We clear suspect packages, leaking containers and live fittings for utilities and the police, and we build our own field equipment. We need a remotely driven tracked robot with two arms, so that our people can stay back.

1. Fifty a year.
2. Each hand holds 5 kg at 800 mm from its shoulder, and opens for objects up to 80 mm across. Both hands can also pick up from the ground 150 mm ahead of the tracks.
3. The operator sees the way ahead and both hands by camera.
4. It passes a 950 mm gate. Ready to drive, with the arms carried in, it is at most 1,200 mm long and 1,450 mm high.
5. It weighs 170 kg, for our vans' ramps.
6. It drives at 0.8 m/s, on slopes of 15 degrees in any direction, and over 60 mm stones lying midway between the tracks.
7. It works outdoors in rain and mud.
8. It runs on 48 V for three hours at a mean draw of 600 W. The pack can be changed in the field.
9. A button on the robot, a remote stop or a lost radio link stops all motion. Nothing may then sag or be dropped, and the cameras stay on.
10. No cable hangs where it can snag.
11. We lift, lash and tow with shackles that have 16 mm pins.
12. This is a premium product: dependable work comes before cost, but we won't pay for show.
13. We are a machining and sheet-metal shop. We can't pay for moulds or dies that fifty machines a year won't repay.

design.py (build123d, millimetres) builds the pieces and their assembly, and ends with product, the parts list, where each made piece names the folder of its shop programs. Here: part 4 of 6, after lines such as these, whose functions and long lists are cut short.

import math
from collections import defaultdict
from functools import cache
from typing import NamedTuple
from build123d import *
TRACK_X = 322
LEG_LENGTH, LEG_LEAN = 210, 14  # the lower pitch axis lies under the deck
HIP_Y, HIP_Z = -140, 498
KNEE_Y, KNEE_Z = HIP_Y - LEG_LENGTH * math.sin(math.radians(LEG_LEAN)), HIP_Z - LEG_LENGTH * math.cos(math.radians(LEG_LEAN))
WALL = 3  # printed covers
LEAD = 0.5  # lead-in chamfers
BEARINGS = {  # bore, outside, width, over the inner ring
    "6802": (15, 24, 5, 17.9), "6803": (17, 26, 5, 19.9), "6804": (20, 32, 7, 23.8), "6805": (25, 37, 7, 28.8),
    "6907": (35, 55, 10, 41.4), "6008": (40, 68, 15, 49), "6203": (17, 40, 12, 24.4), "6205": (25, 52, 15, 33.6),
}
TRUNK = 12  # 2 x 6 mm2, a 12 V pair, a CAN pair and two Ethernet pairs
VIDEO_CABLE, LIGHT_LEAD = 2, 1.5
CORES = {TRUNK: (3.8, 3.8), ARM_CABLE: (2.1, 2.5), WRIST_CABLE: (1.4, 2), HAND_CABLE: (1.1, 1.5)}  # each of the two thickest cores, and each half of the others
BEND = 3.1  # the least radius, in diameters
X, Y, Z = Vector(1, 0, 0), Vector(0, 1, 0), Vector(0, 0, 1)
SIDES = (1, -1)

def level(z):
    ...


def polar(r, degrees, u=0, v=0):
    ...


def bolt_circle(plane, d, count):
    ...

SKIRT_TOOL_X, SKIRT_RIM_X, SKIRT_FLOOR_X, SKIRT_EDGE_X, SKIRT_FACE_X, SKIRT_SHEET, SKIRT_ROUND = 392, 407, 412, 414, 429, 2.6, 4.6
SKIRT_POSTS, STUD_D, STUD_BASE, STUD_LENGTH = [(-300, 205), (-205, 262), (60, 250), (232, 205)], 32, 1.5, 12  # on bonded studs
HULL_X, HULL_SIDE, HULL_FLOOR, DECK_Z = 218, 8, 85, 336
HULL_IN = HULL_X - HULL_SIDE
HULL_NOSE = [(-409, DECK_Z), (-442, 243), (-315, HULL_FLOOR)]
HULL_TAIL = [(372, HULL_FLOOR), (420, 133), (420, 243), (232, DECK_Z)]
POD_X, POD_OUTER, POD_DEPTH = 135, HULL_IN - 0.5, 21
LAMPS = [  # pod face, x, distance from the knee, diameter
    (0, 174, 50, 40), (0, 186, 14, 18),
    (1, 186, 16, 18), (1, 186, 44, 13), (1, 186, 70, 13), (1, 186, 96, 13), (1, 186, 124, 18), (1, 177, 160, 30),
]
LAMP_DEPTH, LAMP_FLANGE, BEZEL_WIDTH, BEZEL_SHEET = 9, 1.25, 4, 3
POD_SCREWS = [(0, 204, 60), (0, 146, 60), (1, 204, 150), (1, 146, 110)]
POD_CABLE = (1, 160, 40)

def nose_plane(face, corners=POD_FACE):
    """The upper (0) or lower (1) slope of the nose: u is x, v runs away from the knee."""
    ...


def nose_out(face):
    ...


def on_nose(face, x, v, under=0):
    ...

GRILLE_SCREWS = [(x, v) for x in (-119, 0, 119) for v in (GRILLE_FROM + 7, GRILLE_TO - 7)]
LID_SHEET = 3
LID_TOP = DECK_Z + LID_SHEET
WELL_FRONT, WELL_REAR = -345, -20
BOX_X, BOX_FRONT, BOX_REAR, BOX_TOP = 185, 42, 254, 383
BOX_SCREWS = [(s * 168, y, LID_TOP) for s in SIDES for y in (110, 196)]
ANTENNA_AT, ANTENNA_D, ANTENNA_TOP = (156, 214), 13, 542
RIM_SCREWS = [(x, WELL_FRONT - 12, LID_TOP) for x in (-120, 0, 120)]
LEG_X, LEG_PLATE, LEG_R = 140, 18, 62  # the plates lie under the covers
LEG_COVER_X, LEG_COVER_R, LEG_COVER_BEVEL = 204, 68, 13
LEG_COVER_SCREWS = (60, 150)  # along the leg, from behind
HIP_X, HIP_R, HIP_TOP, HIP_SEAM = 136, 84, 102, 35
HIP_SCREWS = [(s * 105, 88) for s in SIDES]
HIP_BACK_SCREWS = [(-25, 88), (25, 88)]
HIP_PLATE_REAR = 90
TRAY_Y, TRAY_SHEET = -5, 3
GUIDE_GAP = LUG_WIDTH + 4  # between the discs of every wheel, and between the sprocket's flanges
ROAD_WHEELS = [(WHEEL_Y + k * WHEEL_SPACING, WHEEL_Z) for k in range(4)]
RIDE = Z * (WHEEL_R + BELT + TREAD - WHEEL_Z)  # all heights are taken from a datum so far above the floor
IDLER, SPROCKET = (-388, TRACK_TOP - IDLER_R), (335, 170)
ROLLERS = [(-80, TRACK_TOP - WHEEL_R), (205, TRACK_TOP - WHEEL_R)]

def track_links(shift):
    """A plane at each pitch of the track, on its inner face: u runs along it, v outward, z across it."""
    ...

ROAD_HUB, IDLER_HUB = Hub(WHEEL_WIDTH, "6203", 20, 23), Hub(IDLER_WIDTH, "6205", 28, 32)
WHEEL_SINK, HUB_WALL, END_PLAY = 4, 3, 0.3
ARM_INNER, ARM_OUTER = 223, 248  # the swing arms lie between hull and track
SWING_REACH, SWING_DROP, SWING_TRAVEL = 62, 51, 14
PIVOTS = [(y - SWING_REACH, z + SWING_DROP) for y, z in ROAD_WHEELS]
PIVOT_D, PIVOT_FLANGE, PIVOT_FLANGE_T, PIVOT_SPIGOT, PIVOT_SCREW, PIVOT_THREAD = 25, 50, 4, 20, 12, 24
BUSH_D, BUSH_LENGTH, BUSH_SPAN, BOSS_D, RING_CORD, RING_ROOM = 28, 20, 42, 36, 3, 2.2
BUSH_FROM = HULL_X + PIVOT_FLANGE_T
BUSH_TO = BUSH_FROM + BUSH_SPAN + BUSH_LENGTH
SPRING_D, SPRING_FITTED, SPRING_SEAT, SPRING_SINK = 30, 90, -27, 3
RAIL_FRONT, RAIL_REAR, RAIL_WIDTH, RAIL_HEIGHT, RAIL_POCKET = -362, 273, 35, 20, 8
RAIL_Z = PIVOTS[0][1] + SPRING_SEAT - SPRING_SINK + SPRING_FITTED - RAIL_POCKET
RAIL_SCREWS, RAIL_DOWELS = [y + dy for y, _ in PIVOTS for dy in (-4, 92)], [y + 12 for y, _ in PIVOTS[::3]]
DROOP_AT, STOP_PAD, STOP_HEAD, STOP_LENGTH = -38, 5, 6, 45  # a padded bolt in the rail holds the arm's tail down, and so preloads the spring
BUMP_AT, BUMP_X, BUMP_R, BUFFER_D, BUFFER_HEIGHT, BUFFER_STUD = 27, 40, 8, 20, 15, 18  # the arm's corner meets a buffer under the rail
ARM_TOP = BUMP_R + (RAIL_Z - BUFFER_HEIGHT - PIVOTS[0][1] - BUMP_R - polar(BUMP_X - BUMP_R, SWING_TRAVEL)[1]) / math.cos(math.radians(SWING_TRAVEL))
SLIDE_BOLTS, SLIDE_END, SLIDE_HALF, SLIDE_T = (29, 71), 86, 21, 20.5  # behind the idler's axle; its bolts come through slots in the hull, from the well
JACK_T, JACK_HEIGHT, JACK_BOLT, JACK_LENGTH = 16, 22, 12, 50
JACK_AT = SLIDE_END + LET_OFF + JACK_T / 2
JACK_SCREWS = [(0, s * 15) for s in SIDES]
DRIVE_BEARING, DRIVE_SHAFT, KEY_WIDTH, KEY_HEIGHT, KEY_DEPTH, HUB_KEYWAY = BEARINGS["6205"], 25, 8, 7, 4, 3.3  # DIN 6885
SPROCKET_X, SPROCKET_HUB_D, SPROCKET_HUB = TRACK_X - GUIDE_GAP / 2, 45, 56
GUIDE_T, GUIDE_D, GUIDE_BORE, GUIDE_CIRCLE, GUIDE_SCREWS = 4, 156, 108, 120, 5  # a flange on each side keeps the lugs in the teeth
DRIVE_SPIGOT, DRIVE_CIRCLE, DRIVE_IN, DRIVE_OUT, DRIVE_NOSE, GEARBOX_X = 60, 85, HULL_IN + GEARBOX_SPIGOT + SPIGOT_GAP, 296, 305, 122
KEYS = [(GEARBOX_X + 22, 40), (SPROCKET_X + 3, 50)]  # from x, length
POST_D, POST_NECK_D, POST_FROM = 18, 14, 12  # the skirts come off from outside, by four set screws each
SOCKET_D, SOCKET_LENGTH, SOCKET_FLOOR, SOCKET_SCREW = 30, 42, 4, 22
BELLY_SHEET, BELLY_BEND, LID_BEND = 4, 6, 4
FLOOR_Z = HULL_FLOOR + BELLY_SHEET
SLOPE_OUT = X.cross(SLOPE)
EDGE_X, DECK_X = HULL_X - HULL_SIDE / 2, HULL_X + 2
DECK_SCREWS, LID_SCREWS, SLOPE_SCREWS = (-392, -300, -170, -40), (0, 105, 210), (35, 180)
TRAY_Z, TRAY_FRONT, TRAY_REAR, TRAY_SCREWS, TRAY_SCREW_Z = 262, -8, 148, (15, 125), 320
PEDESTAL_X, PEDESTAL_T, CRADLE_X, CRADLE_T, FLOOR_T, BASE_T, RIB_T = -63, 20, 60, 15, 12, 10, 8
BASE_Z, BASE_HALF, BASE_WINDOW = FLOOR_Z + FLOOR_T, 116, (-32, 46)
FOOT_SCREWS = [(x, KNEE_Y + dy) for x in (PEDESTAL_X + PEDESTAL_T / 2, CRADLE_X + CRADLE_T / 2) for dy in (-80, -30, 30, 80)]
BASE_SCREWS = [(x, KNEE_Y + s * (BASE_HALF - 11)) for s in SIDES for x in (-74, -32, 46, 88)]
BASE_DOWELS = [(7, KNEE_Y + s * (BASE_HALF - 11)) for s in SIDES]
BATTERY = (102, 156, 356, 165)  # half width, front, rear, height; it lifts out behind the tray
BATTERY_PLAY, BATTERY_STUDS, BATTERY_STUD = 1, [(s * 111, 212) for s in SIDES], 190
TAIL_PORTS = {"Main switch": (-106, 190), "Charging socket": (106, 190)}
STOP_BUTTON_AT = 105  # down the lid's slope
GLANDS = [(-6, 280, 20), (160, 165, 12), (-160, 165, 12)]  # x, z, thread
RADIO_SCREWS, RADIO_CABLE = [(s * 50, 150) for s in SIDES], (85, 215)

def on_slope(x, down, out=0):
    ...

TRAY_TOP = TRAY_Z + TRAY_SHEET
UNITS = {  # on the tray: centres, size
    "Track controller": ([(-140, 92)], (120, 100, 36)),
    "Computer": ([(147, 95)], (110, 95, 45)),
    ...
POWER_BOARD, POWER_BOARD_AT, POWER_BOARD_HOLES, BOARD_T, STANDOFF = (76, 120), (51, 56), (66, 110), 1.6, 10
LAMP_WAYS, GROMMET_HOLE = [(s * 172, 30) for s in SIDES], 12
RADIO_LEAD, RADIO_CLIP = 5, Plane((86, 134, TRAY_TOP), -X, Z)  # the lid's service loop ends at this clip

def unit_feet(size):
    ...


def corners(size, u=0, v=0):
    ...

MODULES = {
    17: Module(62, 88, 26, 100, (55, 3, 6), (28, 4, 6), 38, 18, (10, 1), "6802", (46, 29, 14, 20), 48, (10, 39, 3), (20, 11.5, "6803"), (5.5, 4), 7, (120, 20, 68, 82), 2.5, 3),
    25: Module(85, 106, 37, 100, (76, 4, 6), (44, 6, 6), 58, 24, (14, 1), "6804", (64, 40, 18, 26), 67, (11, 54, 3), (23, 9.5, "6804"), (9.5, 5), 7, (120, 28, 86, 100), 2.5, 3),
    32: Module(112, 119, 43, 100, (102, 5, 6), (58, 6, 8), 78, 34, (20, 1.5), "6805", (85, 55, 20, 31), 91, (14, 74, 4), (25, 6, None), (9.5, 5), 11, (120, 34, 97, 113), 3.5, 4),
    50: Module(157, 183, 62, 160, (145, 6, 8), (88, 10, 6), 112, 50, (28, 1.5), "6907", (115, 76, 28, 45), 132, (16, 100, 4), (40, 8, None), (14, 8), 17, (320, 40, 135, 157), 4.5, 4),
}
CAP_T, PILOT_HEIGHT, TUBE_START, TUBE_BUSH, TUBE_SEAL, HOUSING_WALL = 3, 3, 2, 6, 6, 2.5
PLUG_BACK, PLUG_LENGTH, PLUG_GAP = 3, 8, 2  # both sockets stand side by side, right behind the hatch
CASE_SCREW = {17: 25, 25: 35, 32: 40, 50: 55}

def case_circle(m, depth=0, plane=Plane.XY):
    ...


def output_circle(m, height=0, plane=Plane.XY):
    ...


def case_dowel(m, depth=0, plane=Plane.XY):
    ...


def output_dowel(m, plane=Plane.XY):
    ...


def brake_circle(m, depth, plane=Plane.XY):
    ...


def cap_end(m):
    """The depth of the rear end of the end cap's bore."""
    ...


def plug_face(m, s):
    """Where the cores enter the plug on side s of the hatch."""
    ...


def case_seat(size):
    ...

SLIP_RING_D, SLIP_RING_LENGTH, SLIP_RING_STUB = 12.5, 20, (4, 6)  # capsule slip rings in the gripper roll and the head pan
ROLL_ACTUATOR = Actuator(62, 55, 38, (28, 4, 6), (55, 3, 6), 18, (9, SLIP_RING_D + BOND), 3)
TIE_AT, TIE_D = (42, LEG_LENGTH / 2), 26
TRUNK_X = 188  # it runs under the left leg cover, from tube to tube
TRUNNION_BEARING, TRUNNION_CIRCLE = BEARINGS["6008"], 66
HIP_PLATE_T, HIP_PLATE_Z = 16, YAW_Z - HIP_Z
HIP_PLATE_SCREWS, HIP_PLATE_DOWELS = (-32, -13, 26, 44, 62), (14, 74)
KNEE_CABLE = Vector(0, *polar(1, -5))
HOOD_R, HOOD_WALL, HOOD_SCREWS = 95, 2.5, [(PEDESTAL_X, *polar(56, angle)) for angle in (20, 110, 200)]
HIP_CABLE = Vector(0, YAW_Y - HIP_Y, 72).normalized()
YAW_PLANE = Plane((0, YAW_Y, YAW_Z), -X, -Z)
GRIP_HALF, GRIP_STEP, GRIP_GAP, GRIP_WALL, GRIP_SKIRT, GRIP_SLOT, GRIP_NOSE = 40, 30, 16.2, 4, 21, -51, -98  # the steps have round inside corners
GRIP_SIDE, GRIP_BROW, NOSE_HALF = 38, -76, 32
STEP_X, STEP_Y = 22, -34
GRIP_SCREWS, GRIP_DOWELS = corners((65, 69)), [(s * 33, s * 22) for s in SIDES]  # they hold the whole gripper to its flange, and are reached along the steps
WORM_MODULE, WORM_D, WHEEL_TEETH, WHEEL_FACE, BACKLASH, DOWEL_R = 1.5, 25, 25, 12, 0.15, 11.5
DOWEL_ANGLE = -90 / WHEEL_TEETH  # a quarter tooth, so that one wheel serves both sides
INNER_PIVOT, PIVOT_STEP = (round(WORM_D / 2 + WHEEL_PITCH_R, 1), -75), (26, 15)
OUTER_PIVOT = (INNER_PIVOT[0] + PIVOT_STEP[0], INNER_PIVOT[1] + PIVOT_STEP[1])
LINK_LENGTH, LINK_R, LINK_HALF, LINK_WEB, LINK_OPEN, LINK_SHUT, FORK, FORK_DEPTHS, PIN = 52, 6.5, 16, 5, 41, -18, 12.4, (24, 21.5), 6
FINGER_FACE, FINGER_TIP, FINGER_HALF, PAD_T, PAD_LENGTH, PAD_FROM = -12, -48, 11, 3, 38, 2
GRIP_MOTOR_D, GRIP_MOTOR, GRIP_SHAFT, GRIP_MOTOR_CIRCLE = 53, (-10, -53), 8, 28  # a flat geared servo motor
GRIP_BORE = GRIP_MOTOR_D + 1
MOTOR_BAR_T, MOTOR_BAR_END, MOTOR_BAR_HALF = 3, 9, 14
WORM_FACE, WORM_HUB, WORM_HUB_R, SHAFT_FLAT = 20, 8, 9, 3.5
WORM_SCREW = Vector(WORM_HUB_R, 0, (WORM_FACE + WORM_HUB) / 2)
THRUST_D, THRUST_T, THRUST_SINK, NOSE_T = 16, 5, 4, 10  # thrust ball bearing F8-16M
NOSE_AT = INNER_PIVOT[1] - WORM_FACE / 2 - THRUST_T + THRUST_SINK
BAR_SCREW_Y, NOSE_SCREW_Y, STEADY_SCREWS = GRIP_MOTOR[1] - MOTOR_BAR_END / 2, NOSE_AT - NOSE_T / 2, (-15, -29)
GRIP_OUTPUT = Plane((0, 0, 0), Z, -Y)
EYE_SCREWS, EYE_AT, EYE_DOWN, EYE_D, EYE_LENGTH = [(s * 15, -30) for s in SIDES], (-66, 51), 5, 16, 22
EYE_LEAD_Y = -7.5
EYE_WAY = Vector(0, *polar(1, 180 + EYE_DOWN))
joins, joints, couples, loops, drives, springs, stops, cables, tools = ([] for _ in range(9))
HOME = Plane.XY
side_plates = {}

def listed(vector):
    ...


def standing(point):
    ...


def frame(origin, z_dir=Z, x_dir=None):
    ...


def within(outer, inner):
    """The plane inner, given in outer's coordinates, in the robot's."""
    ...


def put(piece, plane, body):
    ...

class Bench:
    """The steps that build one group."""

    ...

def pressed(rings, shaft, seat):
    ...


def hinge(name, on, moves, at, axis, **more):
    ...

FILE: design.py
def cable(d, *corners, finish="black rubber"):
    """A cable through (body, point) corners, each of which is rounded to a safe radius, or to the one that follows the point."""
    points = [Vector(corner[1]) + RIDE for corner in corners]
    ways = [(b - a).normalized() for a, b in zip(points, points[1:])]
    through = [[corners[0][0], listed(points[0]), listed(ways[0])]]
    for (body, _, *radius), p, before, after in zip(corners[1:], points[1:], ways, ways[1:]):
        reach = max([BEND * d, *radius]) * math.tan(math.radians(before.get_angle(after)) / 2)
        for spot, way in ((p - before * reach, before), (p + after * reach, after)):
            if (spot - Vector(*through[-1][1])).dot(way) > 1:
                through.append([body, listed(spot), listed(way)])
    if (points[-1] - Vector(*through[-1][1])).dot(ways[-1]) < 1:
        through.pop()
    cables.append({"d": d, "finish": finish, "through": through + [[corners[-1][0], listed(points[-1]), listed(ways[-1])]]})


def strands(d, across, *corners):
    """The four strands of cable d without its jacket, two by two along corners that lie square to across: size, corners and finish of each."""
    points = [Vector(p) for _, p in corners]
    lefts = [across.cross(b - a).normalized() for a, b in zip(points, points[1:])]
    moves = [(a + b) / (1 + a.dot(b)) for a, b in zip(lefts[:1] + lefts, lefts + lefts[-1:])]
    return [(core, [(body, p + (move * row + across * s) * (core / 2)) for (body, _), p, move in zip(corners, points, moves)], f"{colour} rubber")
            for core, row, colours in zip(CORES[d], SIDES, (("red", "black"), ("grey", "grey"))) for s, colour in zip(SIDES, colours)]


def on_body(body, *points, plane=HOME):
    return [(body, plane.from_local_coords(p)) for p in points]


ROLL_RATING, HEAD_RATING = dict(rated=15, peak=28, speed=90, brake=True), dict(rated=3, peak=4.8, speed=60, brake=False)
RATINGS = {50: (590, 820, 15), 32: (150, 233, 45), 25: (70, 110, 60), 17: (27, 37, 90)}  # the reducers' lasting and peak N m, and degrees a second


class Joint(Bench):
    """A joint module on its bench. Its housing belongs to body case, its output flange to body output.

    Cables use two of its three ways (tube, side, rear), and the third is plugged; the trunk runs right through.
    A lead is threaded with its plug on, once the module is bolted to its link, and is plugged in through the hatch.
    """

    def __init__(self, name, size, plane, case, output, ways, output_plane=None, port=None):
        super().__init__(name + " module")
        m, rotor, out = MODULES[size], name + " rotor", plane.z_dir
        self.axis_name, self.size, self.m, self.plane, self.case, self.output, self.rotor, self.ways = name, size, m, plane, case, output, rotor, ways
        self.output_plane = output_plane or plane
        width, away = BEARINGS[m.bearing][2], out * (m.length + 10)
        hatch = within(plane, m.hatch_plane)
        housing = self.housing = self.add(f"Housing {size}", hatch, case)
        self.add(port or f"Port {'grommet' if 'side' in ways else 'plug'} {size}", within(plane, frame((m.room / 2, 0, -m.socket), X)), case, plane.x_dir * 20, join=(housing, "press"))
        self.dowels(m.dowel, case, plane, case_dowel(m, m.length), -Z, housing)
        stator = self.add(f"Stator {size}", plane, case, away, join=(housing, "glue"))
        spindle = Bench(rotor)
        shaft = spindle.add(f"Rotor shaft {size}", plane, rotor)
        spindle.add(f"Tube bush {size}", plane.offset(3 - m.board), rotor, -out * 10, join=(shaft, "press"))
        magnets = spindle.add(f"Rotor {size}", plane, rotor, away, join=(shaft, "glue"))
        inner, outer = spindle.bearing(m.bearing, plane.offset(-m.web[0] - width), rotor, case, -away)
        joins.extend([[inner, shaft, "press"], [outer, housing, "glue"]])  # the outer ring slides in, with retaining compound
        self.take(spindle, away)
        gear = Bench(name + " circular spline")
        spline = gear.add(f"Circular spline {size}", plane, case)
        pressed(gear.bearing(m.bearing, plane.offset(1 - m.reducer - width), rotor, case, -out * 15), shaft, spline)
        self.take(gear, away)
        wave = self.add(f"Wave generator {size}", plane, rotor, away, join=(shaft, "press"))  # alone, while the shaft's rear end is backed up
        unit = Bench(name + " reducer output")  # its flange rests on an anvil in the flexspline's open cup, and the outer ring hangs free: the rollers bear none of the dowel's press force
        parts = (("Output flange", self.output_plane, output), ("Flexspline", plane, output), ("Output bearing", plane, case))
        flange, flexspline, outer = unit.fit([put(f"{piece} {size}", at, body) for piece, at, body in parts])
        unit.dowels(m.dowel, output, self.output_plane, output_dowel(m), Z, flange)
        self.take(unit, away)
        self.fasten(f"Screw M{m.case[1]}x{CASE_SCREW[size]}", case, plane, case_circle(m, case_seat(size)), -Z, CASE_SCREW[size] + case_seat(size))
        self.add(f"Lip seal {size}", plane, case, out * 10, join=(outer, "press"))
        duct = Bench(name + " cable tube")
        tube = duct.add(f"Cable tube {size}", plane.offset(1 - m.board), output)
        seal = "Trunk grommet" if "trunk" in ways else f"Tube {'grommet' if 'tube' in ways else 'plug'} {size}"
        duct.add(seal, plane.offset(-TUBE_START - TUBE_SEAL), output, out * 10, join=(tube, "press"))
        self.take(duct, -away)
        joins.append([tube, flange, "glue"])
        _, disc = self.fit([put(f"Brake {size}", plane, case), put(f"Brake disc {size}", plane, rotor)], -away)
        joins.append([disc, shaft, "glue"])  # with retaining compound
        self.add(f"Motor encoder {size}", plane, rotor, -away, join=(shaft, "glue"))
        self.add(f"Output encoder {size}", plane, output, -away, join=(tube, "glue"))
        self.add(f"Servo drive {size}", plane, case, -away)
        self.screws(case, plane, brake_circle(m, m.board + BOARD_T), Z, m.brake[2], m.brake[0] + 6 + BOARD_T, 8.5)
        lid = Bench(name + " end cap")
        self.cap = lid.add(f"End cap {size}", plane, case)
        if "trunk" in ways:
            lid.add("Trunk bush", frame(plane.offset(CAP_T - m.length).origin, -out), case, -out * 20, join=(self.cap, "press"))
        else:
            lid.add(f"{'Cable bush' if 'rear' in ways or size == 17 else 'Cap plug'} {size}", plane.offset(-cap_end(m)), case, -out * 10, join=(self.cap, "press"))
        self.take(lid, -out * 10)
        self.add(f"Hatch plug {size}", hatch, case, hatch.x_dir * 15, join=(housing, "press"))
        self.near = -1 if m.hatch[0] < 180 else 1  # the socket on the side of the port
        self.motor, self.gears = [stator, magnets], [wave, flexspline]
        cable(m.lead, *on_body(case, (m.brake[1] / 2, 0, -m.stack[1] - 2), (m.brake[1] / 2, 0, -m.board), plane=plane), finish="orange rubber")
        cable(1.5, *on_body(case, (*polar(m.brake[1] / 2, 120), 6 - m.board), (*polar(m.brake[1] / 2, 120), -m.board), plane=plane), finish="red rubber")

    def drives(self, on, axis, span, speed=None):
        moves = self.output if on == self.case else self.case
        rated, peak, usual = RATINGS[self.size]
        hinge(self.axis_name, on, moves, self.plane.origin, axis, range=list(span))
        hinge(self.rotor, self.case, self.rotor, self.plane.origin, axis)
        couples.append({"follows": self.rotor, "drive": self.axis_name, "ratio": self.m.ratio * (-1 if on == self.case else 1), "between": self.gears, "unit": True})
        drives.append({"joint": self.axis_name, "by": self.motor, "rated": rated, "peak": peak, "speed": speed or usual, "brake": True})

    def bolt_output(self, bench, grip):
        bench.screws(self.output, self.output_plane, output_circle(self.m, grip), -Z, self.m.output[1], grip)

    def bolt_case(self, bench, grip):
        bench.screws(self.case, self.plane, case_circle(self.m, self.m.length + grip), Z, self.m.case[1], grip + CAP_T)

    def on_axis(self, depth, body=None):
        return body or self.case, self.plane.offset(-depth).origin

    def cores(self, d, mouth, corner, s):
        """A cable's jacket ends in the rubber at this mouth; its loose cores go on round the corner to the plug on side s."""
        corner, plug = self.plane.from_local_coords(corner), self.plane.from_local_coords(plug_face(self.m, s))
        for core, corners, finish in strands(d, (corner - mouth[1]).cross(plug - corner).normalized(), mouth, (self.case, corner), (self.case, plug)):
            cable(core, *corners, finish=finish)
        return mouth

    def front_plug(self, d):
        """The cores take the joint's twist along the whole tube."""
        return self.cores(d, self.on_axis(TUBE_START + TUBE_SEAL, self.output), (0, 0, -self.m.socket), -self.near)

    def rear_plug(self, d):
        s = self.near if "tube" in self.ways else -self.near
        return self.cores(d, self.on_axis(cap_end(self.m) - TUBE_SEAL), self.m.hatch_plane.from_local_coords((-2, 2 * s, -self.m.socket)), s)

    def side_plug(self, d):
        corner = (self.m.plug[0] + PLUG_GAP) / 2 / abs(math.sin(math.radians(self.m.hatch[0])))
        return self.cores(d, self.off_port(self.m.room / 2), (corner, 0, -self.m.socket), self.near)

    def off_port(self, r):
        return self.case, self.plane.from_local_coords((r, 0, -self.m.socket))


def actuator(bench, piece, name, plane, clock, case, output, axis, span, rating, *path):
    pair = bench.fit([put(piece, plane, case), put(piece + " output", frame(plane.origin, plane.z_dir, clock), output)], *path)
    hinge(name, case, output, plane.origin, axis, range=list(span))
    drives.append({"joint": name, "by": pair, **rating})
    return pair


def slip_ring(bench, name, coupling, plane, case, output, seat, bore):
    """The capsule is bonded into seat from behind; the coupling on its rotor enters the output's bore."""
    group = Bench(name + " slip ring")
    capsule, rotor = group.fit([put("Slip ring", plane, case), put("Slip ring rotor", plane.offset(2.05 - SLIP_RING_LENGTH), output)])
    sleeve = group.add(coupling, plane.offset(1), output, plane.z_dir * 10, join=(rotor, "press"))
    bench.take(group, -plane.z_dir * 50)
    joins.extend([[capsule, seat, "glue"], [sleeve, bore, "press"]])
    return (case, plane.offset(-SLIP_RING_LENGTH).origin), (output, plane.offset(SLIP_RING_STUB[1]).origin)


def build_hull(line):
    belly = line.add("Belly", HOME, "hull")
    plates = [line.add(piece, HOME, "hull", Z * 300, join=(belly, "weld")) for piece in ("Floor plate", "Floor rib", "Bulkhead")]
    line.add("Battery frame", HOME, "hull", Z * 300, join=(belly, "weld"))
    joins.append([*plates[:2], "weld"])
    for s in SIDES:  # TIG seams, inside and out
        wall = line.add("Hull side", frame((s * EDGE_X, 0, 0), Z, X), "hull", X * s * 30)
        joins.extend([wall, other, "weld"] for other in (belly, *plates))
        side_plates[s] = wall
    line.dowels(8, "hull", HOME, [(*p, BASE_Z) for p in BASE_DOWELS], Z, plates[0], 20, BASE_T - 1)
    # drive housings and pivot pins are bedded on the side plates in sealant, which is no piece here
    for x, z, thread in GLANDS:
        line.through_wall(f"Gland M{thread}", f"Gland nut M{thread}", thread, frame((x, WELL_REAR, z), -Y), 3)
    nose = nose_plane(1, HULL_NOSE)
    line.add("Front panel", frame(nose.origin, nose_out(1), -X), "hull", nose_out(1) * 40)
    line.screws("hull", nose, [(x, v, BELLY_SHEET) for x, v in GRILLE_SCREWS], -Z, 4, BELLY_SHEET, travel=60)
    for s, hand in zip(SIDES, ("Left", "Right")):
        bench = Bench(hand.lower() + " lamps")
        pod = bench.add(f"{hand} lamp pod", HOME, "hull")
        for face, piece in enumerate(("Upper bezel", "Lower bezel")):
            plane = nose_plane(face)
            plane = frame(plane.origin, plane.z_dir * s, X * s)
            bench.add(piece, plane.offset(-BEZEL_SHEET * (plane.z_dir.dot(nose_out(face)) > 0)), "hull", nose_out(face) * 10, join=(pod, "glue"))
        for face, x, v, d in LAMPS:
            bench.add(f"Lamp {d}", frame(on_nose(face, s * x, v), nose_out(face)), "hull", nose_out(face) * 15, join=(pod, "glue"))
        line.grommet("hull", frame(on_nose(POD_CABLE[0], s * POD_CABLE[1], POD_CABLE[2], POD_DEPTH + BELLY_SHEET), -nose_out(1)), GROMMET_HOLE, BELLY_SHEET, belly)
        line.take(bench, -Y * 80)
        for slope in (0, 1):
            line.tapping("hull", HOME, [on_nose(face, s * x, v, POD_DEPTH + BELLY_SHEET) for face, x, v in POD_SCREWS if face == slope], nose_out(slope), 16, travel=50)
        for (f0, x0, v0, _), (f1, x1, v1, _) in zip(LAMPS, LAMPS[1:]):  # from lamp to lamp
            for aside, colour in ((2, "red"), (-2, "black")):
                ends = (f0, s * x0 + aside, v0 + (2 if f0 else -2)), (f1, s * x1 + aside, v1 - (2 if f1 else -2))
                cable(1.2, *on_body("hull", on_nose(*ends[0], LAMP_DEPTH), on_nose(*ends[0], 15), on_nose(*ends[1], 15), on_nose(*ends[1], LAMP_DEPTH)), finish=f"{colour} rubber")


def wheel_on(line, name, piece, hub, s, y, z, carrier):
    """A twin wheel with its two bearings, slid onto an axle that stands in the carrier."""
    out, bench = X * s, Bench(name)
    centre = frame((s * TRACK_X, y, z), out, Z)
    wheel = bench.add(piece, centre, name)
    for end in SIDES:
        seat = frame(centre.origin + out * end * (hub.width / 2 - WHEEL_SINK), -out * end)
        joins.append([bench.bearing(hub.bearing, seat, carrier, name, out * end * 25)[1], wheel, "press"])
    treads = [bench.add("Tyre", frame(centre.origin + out * end * (hub.width / 2 - LEAD), -out * end), name, out * end * 60, join=(wheel, "glue")) for end in SIDES if hub is ROAD_HUB]
    line.take(bench, out * 160)
    end_washer(line, carrier, frame((s * (ARM_OUTER + hub.end), y, z), out), "Washer 8x24" if hub is ROAD_HUB else "Washer 8x32")
    hinge(name, carrier, name, centre.origin, X)
    return (treads or [wheel])[0]


def end_washer(line, body, plane, piece):
    line.add(piece, plane, body, plane.z_dir * 10)
    line.fasten("Button screw M8x16", body, plane, [(0, 0, 2)], -Z, 16)


def on_side(s, y, z, x=HULL_X, x_dir=Z):
    return frame((s * x, y, z), X * s, x_dir)


def build_drive(line, s, hand):
    out, side_name = X * s, hand.lower()
    lug = min((plane.origin - Vector(0, *SPROCKET) for plane, _ in track_links(20)), key=lambda v: v.length)
    shaft_plane, body = on_side(s, *SPROCKET, 0, lug.normalized()), f"{side_name} sprocket"
    motor = line.fit([put(f"{hand} track gearmotor", frame((0, *SPROCKET), Z, X), "hull"), put("Gearmotor hub", shaft_plane, body)], -out * 8, -Y * 12, Z * 260)
    bench = Bench(f"{side_name} drive shaft")
    shaft = bench.add("Sprocket shaft", shaft_plane, body)
    for x, way in ((DRIVE_IN + 0.2, -out), (DRIVE_OUT - DRIVE_BEARING[2], out)):
        joins.append([bench.bearing("6205", shaft_plane.offset(x), body, "hull", way * 110)[0], shaft, "press"])
    housing = bench.add("Drive housing", on_side(s, *SPROCKET, 0), "hull", out * 160)
    bench.add("Shaft seal", on_side(s, *SPROCKET, DRIVE_NOSE - 7), "hull", out * 80, join=(housing, "press"))
    bench.add("Seal sleeve", shaft_plane.offset(DRIVE_OUT), body, out * 80, join=(shaft, "glue"))  # so that no water passes under it
    for x, length in KEYS:
        bench.add(f"Key 8x7x{length}", shaft_plane.offset(x), body, shaft_plane.x_dir * 15)
    line.take(bench, out * 120)
    line.screws("hull", on_side(s, *SPROCKET), bolt_circle(level(9), DRIVE_CIRCLE, 4), -Z, 8, 9 + HULL_SIDE, 14)
    bench, seat = Bench(body), shaft_plane.offset(SPROCKET_X)
    sprocket = bench.add("Sprocket", seat, body)
    for z, way in ((-GUIDE_T, -1), (GUIDE_GAP + GUIDE_T, 1)):
        bench.add("Sprocket flange", seat.offset(min(z, GUIDE_GAP)), body, out * way * 40)
        bench.screws(body, seat, bolt_circle(level(z), GUIDE_CIRCLE, GUIDE_SCREWS), -Z * way, 5, GUIDE_T, 12)
    line.take(bench, out * 70)
    end_washer(line, body, seat.offset(SPROCKET_HUB), "Washer 8x36")
    hinge(f"{side_name} track", "hull", body, shaft_plane.origin + out * TRACK_X, X)
    drives.append({"joint": f"{side_name} track", "by": motor, "rated": 65, "peak": 150, "speed": 600, "brake": True})
    return sprocket


def build_suspension(line, s, hand):
    """The rail goes on with its stop bolts backed off; winding them down preloads the springs and levels the wheels."""
    out, side_name, middle = X * s, hand.lower(), (ARM_INNER + ARM_OUTER) / 2
    beam, rail_at = Bench(f"{side_name} spring rail"), frame((s * middle, 0, RAIL_Z), Z, Y)
    rail, arms = beam.add("Spring rail", rail_at, "hull"), []
    for k, (y, z) in enumerate(PIVOTS, 1):
        arm_body = f"{side_name} swing arm {k}"
        line.add("Pivot pin", on_side(s, y, z), "hull", out * 15)
        line.add("Washer 13x30", frame((s * HULL_IN, y, z), -out), "hull", Z * 40)
        line.fasten(f"Screw M{PIVOT_SCREW}x25", "hull", HOME, [(s * (HULL_IN - 6), y, z)], out, 40)
        bench = Bench(arm_body)
        arm = bench.add(f"{hand} swing arm", frame((s * middle, y, z), X, Y), arm_body)
        for x, way in ((BUSH_FROM, -out), (BUSH_TO, out)):
            mouth = frame((s * x, y, z), -way)
            bench.add("Pivot bush", mouth, arm_body, way * 25, join=(arm, "press"))
            bench.add("Pivot seal", mouth.offset(RING_ROOM / 2), arm_body, way * 10)
        bench.add("Axle", on_side(s, *ROAD_WHEELS[k - 1], ARM_OUTER), arm_body, out * 30, join=(arm, "press"))
        line.take(bench, out * 75)
        end = on_side(s, y, z, BUSH_TO + END_PLAY)
        line.add("Washer 13x37", end, "hull", out * 10)
        line.fasten(f"Screw M{PIVOT_SCREW}x16", "hull", end, [(0, 0, 3)], -Z, 16)
        foot = Vector(s * middle, y + SWING_REACH, z + SPRING_SEAT - SPRING_SINK)
        coil = line.add("End spring" if k in (1, len(PIVOTS)) else "Spring", frame(foot), "hull", Z * 30)
        springs.append({"copy": coil, "from": [arm_body, standing(foot)], "to": ["hull", standing(foot + Z * SPRING_FITTED)]})
        stop = beam.add("Stop bolt", frame((s * middle, y + DROOP_AT, z + ARM_TOP), Z, Y), "hull", -Z * 50)
        beam.add("Nut M10", frame((s * middle, y + DROOP_AT, RAIL_Z + RAIL_HEIGHT), Z, Y), "hull", Z * 20)
        buffer = beam.add("Buffer", frame((s * middle, y + BUMP_AT, RAIL_Z)), "hull", -Z * 25)
        hinge(arm_body, "hull", arm_body, (s * middle, y, z), X, range=[0, SWING_TRAVEL])
        stops.extend({"joint": arm_body, "at": at, "between": [arm, other]} for at, other in ((0, stop), (SWING_TRAVEL, buffer)))
        arms.append(arm_body)
    line.take(beam, Z * 10, out * 50)
    face = lambda spots: [(s * (HULL_X + RAIL_WIDTH), y, RAIL_Z + RAIL_HEIGHT / 2) for y in spots]
    line.dowels(8, "hull", HOME, face(RAIL_DOWELS), out, side_plates[s], 40, -2)
    line.screws("hull", HOME, face(RAIL_SCREWS), -out, 8, RAIL_WIDTH, HULL_SIDE + 2)
    for k, roller in enumerate(ROLLERS, 1):
        bench = Bench(f"{side_name} roller post {k}")
        post = bench.add("Roller post", on_side(s, *roller), "hull")
        bench.add("Axle", on_side(s, *roller, ARM_OUTER), "hull", out * 30, join=(post, "press"))
        line.take(bench, out * 20)
        line.screws("hull", on_side(s, *roller), bolt_circle(level(8), 40, 3), -Z, 5, 8, 8)
    return arms


def build_track(line, s, hand, arms, sprocket):
    out, side_name = X * s, hand.lower()
    treads = {f"{side_name} road wheel {k}": (spot, arm) for k, (spot, arm) in enumerate(zip(ROAD_WHEELS, arms), 1)}
    treads.update({f"{side_name} roller {k}": (spot, "hull") for k, spot in enumerate(ROLLERS, 1)})
    rims = {name: wheel_on(line, name, "Road wheel", ROAD_HUB, s, *spot, carrier) for name, (spot, carrier) in treads.items()}
    track = put("Track", frame((s * TRACK_X, 0, 0), Z, X), "hull")
    line.steps.append({"put": [track], "in_place": "wound"})  # without the idler the belt is slack enough to lift its lugs over every wheel
    # the idler goes into the loop behind its place, and the jack bolt pushes it forward
    bench, seat = Bench(f"{side_name} idler slide"), on_side(s, *IDLER, HULL_X, Y)
    slide = bench.add("Idler slide", seat, "hull")
    bench.add("Idler axle", on_side(s, *IDLER, ARM_OUTER), "hull", out * 30, join=(slide, "press"))
    rims[f"{side_name} idler"] = wheel_on(bench, f"{side_name} idler", "Idler", IDLER_HUB, s, *IDLER, "hull")
    line.take(bench, Y * 37 - Z * 16, out * 220)
    line.fit([put("Washer 8x24", frame((s * HULL_IN, IDLER[0] + y, IDLER[1]), -out), "hull") for y in SLIDE_BOLTS], Z * 100)
    line.fasten("Bolt M8x30", "hull", seat, [(x, 0, -HULL_SIDE - 2) for x in SLIDE_BOLTS], Z, 32)
    jack = on_side(s, IDLER[0] + JACK_AT, IDLER[1], HULL_X, Y)
    bench = Bench(f"{side_name} jack")
    bench.add("Jack block", jack, "hull")
    bench.add("Nut M8", frame(jack.from_local_coords((JACK_T / 2, 0, JACK_BOLT)), Y, Z), "hull", Y * 10)
    bench.fasten(f"Bolt M8x{JACK_LENGTH}", "hull", jack, [(SLIDE_END - JACK_AT + JACK_LENGTH, 0, JACK_BOLT)], -X, JACK_LENGTH)
    line.take(bench, out * 200)
    line.screws("hull", jack, [(*p, JACK_HEIGHT) for p in JACK_SCREWS], -Z, 6, JACK_HEIGHT, HULL_SIDE)
    couples.extend({"follows": name, "drive": f"{side_name} track", "between": [rim, sprocket], "belt": track} for name, rim in rims.items())
    sockets = [frame((s * HULL_X, y, z), out, -Y if y < ROAD_WHEELS[0][0] else Z) for y, z in SKIRT_POSTS]
    for socket in sockets:
        line.add("Post socket", socket, "hull", out * 10)
        line.screws("hull", socket, [(0, 0, SOCKET_FLOOR)], -Z, 8, SOCKET_FLOOR, HULL_SIDE, travel=55)
    bench = Bench(f"{side_name} skirt")
    skirt = bench.add(f"{hand} skirt", HOME, "hull")
    for y, z in SKIRT_POSTS:
        bench.add("Bonding stud", frame((s * (SKIRT_FACE_X - SKIRT_SHEET), y, z), -out), "hull", -out * 25, join=(skirt, "glue"))
        bench.add("Skirt post", frame((s * HULL_X, y, z), out), "hull", -out * 25)
    line.take(bench, out * 210)
    for socket in sockets:
        line.fasten("Set screw M6x8", "hull", socket, [(POST_NECK_D / 2 + 8, 0, SOCKET_SCREW)], -X, 10)


def board_on(bench, piece, plane, pattern, body):
    """A board on four standoffs; plane is the face of the plate that carries it."""
    spots = [(*p, 0) for p in corners(pattern)]
    bench.fasten("Standoff M3x10", body, plane, spots, -Z, 6)
    bench.add(piece, plane.offset(STANDOFF), body, plane.z_dir * 20)
    bench.screws(body, plane.offset(STANDOFF + BOARD_T), spots, -Z, 3, BOARD_T, 5)


def units_on(bench, piece, plane, size, body):
    bench.add(piece, plane, body, plane.z_dir * 30)
    bench.screws(body, plane.offset(-TRAY_SHEET), unit_feet(size), Z, 4, TRAY_SHEET)


def build_electrics(line):
    for piece, (x, z) in TAIL_PORTS.items():
        line.through_wall(piece, "Panel nut", 22, frame((x, HULL_TAIL[2][0], z), Y, X), BELLY_SHEET)
    bench = Bench("tray")
    tray = bench.add("Tray", HOME, "hull")
    for spot in LAMP_WAYS:
        bench.grommet("hull", frame((*spot, TRAY_TOP)), GROMMET_HOLE, TRAY_SHEET, tray)
    for piece, (centres, size) in UNITS.items():
        for centre in centres:
            units_on(bench, piece, frame((*centre, TRAY_TOP), Z, X), size, "hull")
    board_on(bench, "Power board", frame((*POWER_BOARD_AT, TRAY_TOP), Z, X), POWER_BOARD_HOLES, "hull")
    bench.clip("hull", RADIO_CLIP, RADIO_LEAD, TRAY_SHEET + 4)
    line.take(bench, Z * 100)
    for s in SIDES:
        line.screws("hull", HOME, [(s * (HULL_IN - TRAY_SHEET), y, TRAY_SCREW_Z) for y in TRAY_SCREWS], X * s, 4, TRAY_SHEET, HULL_SIDE)
    top = FLOOR_Z + BATTERY[3]
    line.fit([put(f"Stud M6x{BATTERY_STUD}", frame((*p, FLOOR_Z + 0.5 + BATTERY_STUD)), "hull") for p in BATTERY_STUDS], Z * 20)
    line.add("Battery", HOME, "hull", Z * 260)  # last of all; a pack is changed from above, with the lid off
    line.add("Battery bar", level(top), "hull", Z * 40)
    line.fit([put("Wing nut M6", frame((*p, top + RIB_T), Z, Y), "hull") for p in BATTERY_STUDS], Z * 25)


def close_hull(line):
    bench = Bench("lid")
    lid = bench.add("Deck lid", HOME, "hull")
    bench.add("Lid seal", HOME, "hull", -Z * 20, join=(lid, "glue"))
    bench.through_wall("Gland M12", "Gland nut M12", 12, frame((*RADIO_CABLE, DECK_Z), -Z), LID_SHEET)
    bench.through_wall("Stop button", "Panel nut", 22, frame(on_slope(0, STOP_BUTTON_AT, LID_SHEET), SLOPE_OUT), LID_SHEET)
    bench.add("Radio", frame((0, RADIO_SCREWS[0][1], LID_TOP), Z, X), "hull", Z * 20)
    bench.screws("hull", HOME, bench.sealing_washers(4, [(*p, DECK_Z) for p in RADIO_SCREWS]), Z, 4, LID_SHEET + 1)
    box = Bench("radio box")
    box.add("Radio box", HOME, "hull")
    box.add("Antenna", frame((*ANTENNA_AT, BOX_TOP - 2)), "hull", Z * 20)
    box.add("Nut M8", frame((*ANTENNA_AT, BOX_TOP - 2 - WALL), -Z, Y), "hull", -Z * 45)
    bench.take(box, Z * 60)
    bench.tapping("hull", HOME, bench.sealing_washers(4, [(x, y, DECK_Z) for x, y, _ in BOX_SCREWS]), Z)
    line.take(bench, Z * 140)
    line.screws("hull", HOME, [(s * EDGE_X, y, LID_TOP) for s in SIDES for y in LID_SCREWS], -Z, 4, LID_SHEET, 9, "Button screw")
    line.screws("hull", HOME, [on_slope(s * EDGE_X, down, LID_SHEET) for s in SIDES for down in SLOPE_SCREWS], -SLOPE_OUT, 4, LID_SHEET, 9, "Button screw")
    bench = Bench("front deck")
    bench.add("Front deck", HOME, "hull")
    bench.add("Well rim", HOME, "hull", Z * 20)
    bench.tapping("hull", HOME, [(x, y, DECK_Z) for x, y, _ in RIM_SCREWS], Z)
    line.take(bench, Z * 40)
    line.screws("hull", HOME, [(s * EDGE_X, y, LID_TOP) for s in SIDES for y in DECK_SCREWS], -Z, 4, LID_SHEET, 9, "Button screw")

def build_waist(line):
    knee_at, hip_at = frame((0, KNEE_Y, KNEE_Z), Z, X), frame((0, HIP_Y, HIP_Z), Z, X)
    leg = frame(knee_at.origin, (hip_at.origin - knee_at.origin).normalized(), X)
    knee = Joint("lower pitch", 50, frame(knee_at.origin + X * LEG_X, X, KNEE_CABLE), "hull", "legs", ("side", "tube"), frame(knee_at.origin + X * LEG_X, X, leg.y_dir))
    hip = Joint("upper pitch", 50, frame(hip_at.origin + X * LEG_X, X, HIP_CABLE), "hip", "legs", ("side", "tube"), frame(hip_at.origin + X * LEG_X, X, leg.y_dir))
    yaw = Joint("torso yaw", 32, YAW_PLANE, "torso", "hip", ("side", "trunk"), port="Yaw grommet")
    knee.drives("hull", X, (-34, 56))
    hip.drives("legs", X, (-30, 90))
    yaw.drives("hip", Z, (-90, 90), 30)

    def hang(bench, joint, plane):
        bench.take(joint, X * 60)
        joint.bolt_case(bench, PEDESTAL_T - 7)
        seat = frame(plane.origin + X * PEDESTAL_X, -X, Y)
        trunnion = bench.add("Trunnion", seat, joint.case, -X * 20)
        bench.screws(joint.case, seat, bolt_circle(level(8), TRUNNION_CIRCLE, 4), -Z, 6, 8)
        pressed(bench.bearing("6008", frame(plane.origin - X * LEG_X, -X), joint.case, "legs", -X * 25), trunnion, "Bearing leg-1")

    stand = Bench("pedestal")
    stand.add("Pedestal", knee_at, "hull")
    hang(stand, knee, knee_at)
    stand.add("Cradle", knee_at, "hull", X * 100)
    stand.add("Waist base", HOME, "hull", -Z * 20)
    stand.screws("hull", HOME, [(*p, BASE_Z) for p in FOOT_SCREWS], Z, 8, BASE_T)
    stand.add("Drive hood", knee_at, "hull", -X * 220)
    stand.screws("hull", knee_at, [(x - HOOD_WALL, y, z) for x, y, z in HOOD_SCREWS], X, 4, HOOD_WALL, 10, "Button screw")
    block_bench = Bench("hip")
    cheek = block_bench.add("Hip cheek", hip_at, "hip")
    block_bench.dowels(4, "hip", hip_at, [(PEDESTAL_X + PEDESTAL_T / 2, y, HIP_PLATE_Z - HIP_PLATE_T) for y in HIP_PLATE_DOWELS], Z, cheek)
    block_bench.add("Hip plate", hip_at, "hip", Z * 20)
    block_bench.screws("hip", hip_at, [(PEDESTAL_X + PEDESTAL_T / 2, y, HIP_PLATE_Z - 8.5) for y in HIP_PLATE_SCREWS], -Z, 8, HIP_PLATE_T - 8.5)
    block_bench.take(yaw, Z * 20)
    yaw.bolt_output(block_bench, HIP_PLATE_T - 7)
    hang(block_bench, hip, hip_at)
    block_bench.add("Hip back", hip_at, "hip", Y * 90)
    block_bench.screws("hip", hip_at, [(x, 100, z) for x, z in HIP_BACK_SCREWS], -Y, 4, 100 - HIP_PLATE_REAR, 7, "Button screw")
    block_bench.add("Hip front", hip_at, "hip", -Y * 140)
    block_bench.tapping("hip", hip_at, [(x, HIP_SEAM + 4, z) for x, z in HIP_SCREWS], -Y, 16)
    waist = Bench("waist")
    waist.add("Drive leg", leg, "legs")
    for bench, joint in ((stand, knee), (block_bench, hip)):
        waist.take(bench, -X * 30) if joint is knee else waist.take(bench, -X * 6, leg.z_dir * 150)
        joint.bolt_output(waist, LEG_PLATE)
    waist.add("Leg tie", frame(leg.from_local_coords((0, *TIE_AT)), X), "legs", -X * 6, leg.y_dir * 120)
    waist.add("Bearing leg", leg, "legs", -X * 30)
    for s, hand in zip(SIDES, ("Left", "Right")):
        waist.screws("legs", leg, [(s * (LEG_X + LEG_PLATE), *TIE_AT)], -X * s, 10, LEG_PLATE - 3)
        waist.add(f"{hand} leg cover", leg, "legs", X * s * 50)
        waist.screws("legs", leg, [(s * (LEG_X + LEG_PLATE / 2), LEG_COVER_R, z) for z in LEG_COVER_SCREWS], -Y, 4, LEG_COVER_R - LEG_R, 7, "Button screw")
    line.take(waist, Z * 280)
    line.screws("hull", HOME, [(*p, BASE_Z + BASE_T) for p in BASE_SCREWS], -Z, 8, BASE_T, FLOOR_T - 1, travel=260)
    gland = Vector(GLANDS[0][0], 0, GLANDS[0][1])
    cable(TRUNK, *on_body("hull", gland + Y * 25, gland - Y * 60), knee.off_port(100), knee.side_plug(TRUNK))
    cable(TRUNK, knee.front_plug(TRUNK), *on_body("legs", (TRUNK_X, 0, 0), (TRUNK_X, 0, LEG_LENGTH), plane=leg), hip.front_plug(TRUNK))
    cable(TRUNK, hip.side_plug(TRUNK), hip.off_port(78), yaw.on_axis(-4, "hip"), yaw.on_axis(TUBE_START + TUBE_SEAL, "hip"))
    return yaw


def build_gripper(line, name, at, body, ring):
    """It is built and tried on its own bench, and goes on with four screws and the plugs of its motor and camera."""
    out, bench = -Y, Bench(body)
    flange = line.add("Gripper flange", at, body, out * 40)
    line.screws(body, within(at, GRIP_OUTPUT), output_circle(ROLL_ACTUATOR, GRIP_WALL), -Z, 4, GRIP_WALL)
    line.dowels(3, body, at, [(x, -GRIP_WALL, z) for x, z in GRIP_DOWELS], out, flange)
    housing = bench.add("Gripper body", at, body)
    worm_body, drive = f"{name} worm", Bench(f"{name} motor")
    across = lambda y, way: frame(at.from_local_coords((0, y, 0)), way, X)
    face, worm_plane, thrust = across(GRIP_MOTOR[1], out), across(INNER_PIVOT[1], Y), across(NOSE_AT - THRUST_SINK, Y)
    motor = drive.fit([put("Gripper gearmotor", face, body), put("Gripper gearmotor shaft", face, worm_body)])
    drive.add("Motor bar", face, body, out * 50)
    drive.screws(body, face, bolt_circle(level(MOTOR_BAR_T), GRIP_MOTOR_CIRCLE, 4), -Z, 3, MOTOR_BAR_T, 7)
    worm = drive.add("Worm", worm_plane, worm_body, out * 45)
    drive.fasten("Set screw M4x5", worm_body, worm_plane, [(SHAFT_FLAT + 5, 0, WORM_SCREW.Z)], -X, 7)
    bench.take(drive, out * 100)
    bench.fit([put("Thrust shaft ring", thrust, worm_body), put("Thrust housing ring", thrust, body)], out * 20)
    bench.add("Worm bearing", across(NOSE_AT, out), body, out * 20)
    for s in SIDES:
        bench.screws(body, at, [(0, y, s * NOSE_HALF) for y in (BAR_SCREW_Y, NOSE_SCREW_Y)], -Z * s, 4, NOSE_HALF - GRIP_BORE / 2)
        bench.fasten("Set screw M4x10", body, at, [(s * (GRIP_MOTOR_D / 2 + 10), y, 0) for y in STEADY_SCREWS], -X * s, 12)
    hinge(worm_body, body, worm_body, worm_plane.origin, Y)
    for s, finger_name in zip(SIDES, ("a", "b")):
        inner, outer, finger = (f"{name} {part} {finger_name}" for part in ("drive link", "guide link", "finger"))
        along = Vector(s * math.sin(math.radians(LINK_OPEN)), -math.cos(math.radians(LINK_OPEN)))
        pivots = [at.from_local_coords((s * x, y, 0)) for x, y in (INNER_PIVOT, OUTER_PIVOT)]
        tips = [p + along * LINK_LENGTH for p in pivots]
        hand = Bench(finger)
        tip_plane = frame(tips[0], Z * s, X * s)
        jaw = hand.add("Finger", tip_plane, finger)
        pad_plane = within(tip_plane, frame((FINGER_FACE, FINGER_TIP + PAD_FROM, 0), -X, Y))
        hand.add("Finger pad", pad_plane, finger, pad_plane.z_dir * 10, join=(jaw, "glue"))
        for piece, pivot, tip, link_body in zip(("Finger link", "Guide link"), pivots, tips, (inner, outer)):
            link = hand.add(piece, frame(pivot, Z * s, along), link_body, -along * 30)
            hand.add("Pin 6x32", frame(tip - Z * LINK_HALF), finger, Z * 40, join=(jaw, "press"))
            if link_body == inner:
                wheel = hand.add("Worm wheel", frame(pivot, Z, along.rotate(Axis.Z, -DOWEL_ANGLE)), inner, -along * 40)
                hand.add("Pin 4x32", frame(pivot + along * DOWEL_R - Z * LINK_HALF), inner, Z * 40, join=(link, "press"))
        bench.take(hand, X * s * 70)
        for pivot in pivots:
            bench.add("Pin 6x60", frame(pivot - Z * GRIP_STEP), body, Z * 75, join=(housing, "press"))
        grip = f"{name} grip" if s > 0 else inner
        hinge(grip, body, inner, pivots[0], Z, **({"range": [LINK_SHUT - LINK_OPEN, 0]} if s > 0 else {}))
        hinge(outer, body, outer, pivots[1], Z)
        hinge(finger, inner, finger, tips[0], Z)
        loops.append({"between": [finger, outer], "at": standing(tips[1]), "axis": listed(Z)})
        couples.append({"follows": worm_body, "drive": grip, "ratio": WHEEL_TEETH, "between": [worm, wheel]} if s > 0 else {"follows": grip, "drive": worm_body, "ratio": -1 / WHEEL_TEETH, "between": [wheel, worm]})
    drives.append({"joint": f"{name} grip", "by": motor, "rated": 18, "peak": 24, "speed": 26, "brake": False})  # the worm, with a lead of 3.4 degrees, locks only above a friction of 0.06: the motor still needs a spring brake
    eye = Bench(f"{name} gripper camera")
    bracket = eye.add("Camera bracket", at, body)
    eye.add("Gripper camera", frame(at.from_local_coords((0, *EYE_AT)), EYE_WAY), body, EYE_WAY * 45, join=(bracket, "glue"))
    bench.take(eye, Z * 20)
    bench.screws(body, at, [(x, y, GRIP_HALF + 4) for x, y in EYE_SCREWS], -Z, 3, 4)
    rear = Vector(0, *EYE_AT) - EYE_WAY * EYE_LENGTH
    line.take(bench, out * 30)
    line.screws(body, at, [(x, STEP_Y, z) for x, z in GRIP_SCREWS], Y, 4, -STEP_Y - GRIP_WALL, 10)
    cable(VIDEO_CABLE, ring, *on_body(body, (0, EYE_LEAD_Y, 3), (0, EYE_LEAD_Y, GRIP_HALF + 5), rear - EYE_WAY * 9, rear, plane=at))  # with the camera's 12 V
    tools.append({"on": housing, "at": standing(at.from_local_coords((0, INNER_PIVOT[1] - LINK_LENGTH + FINGER_TIP / 2, 0))), "payload_kg": 5})
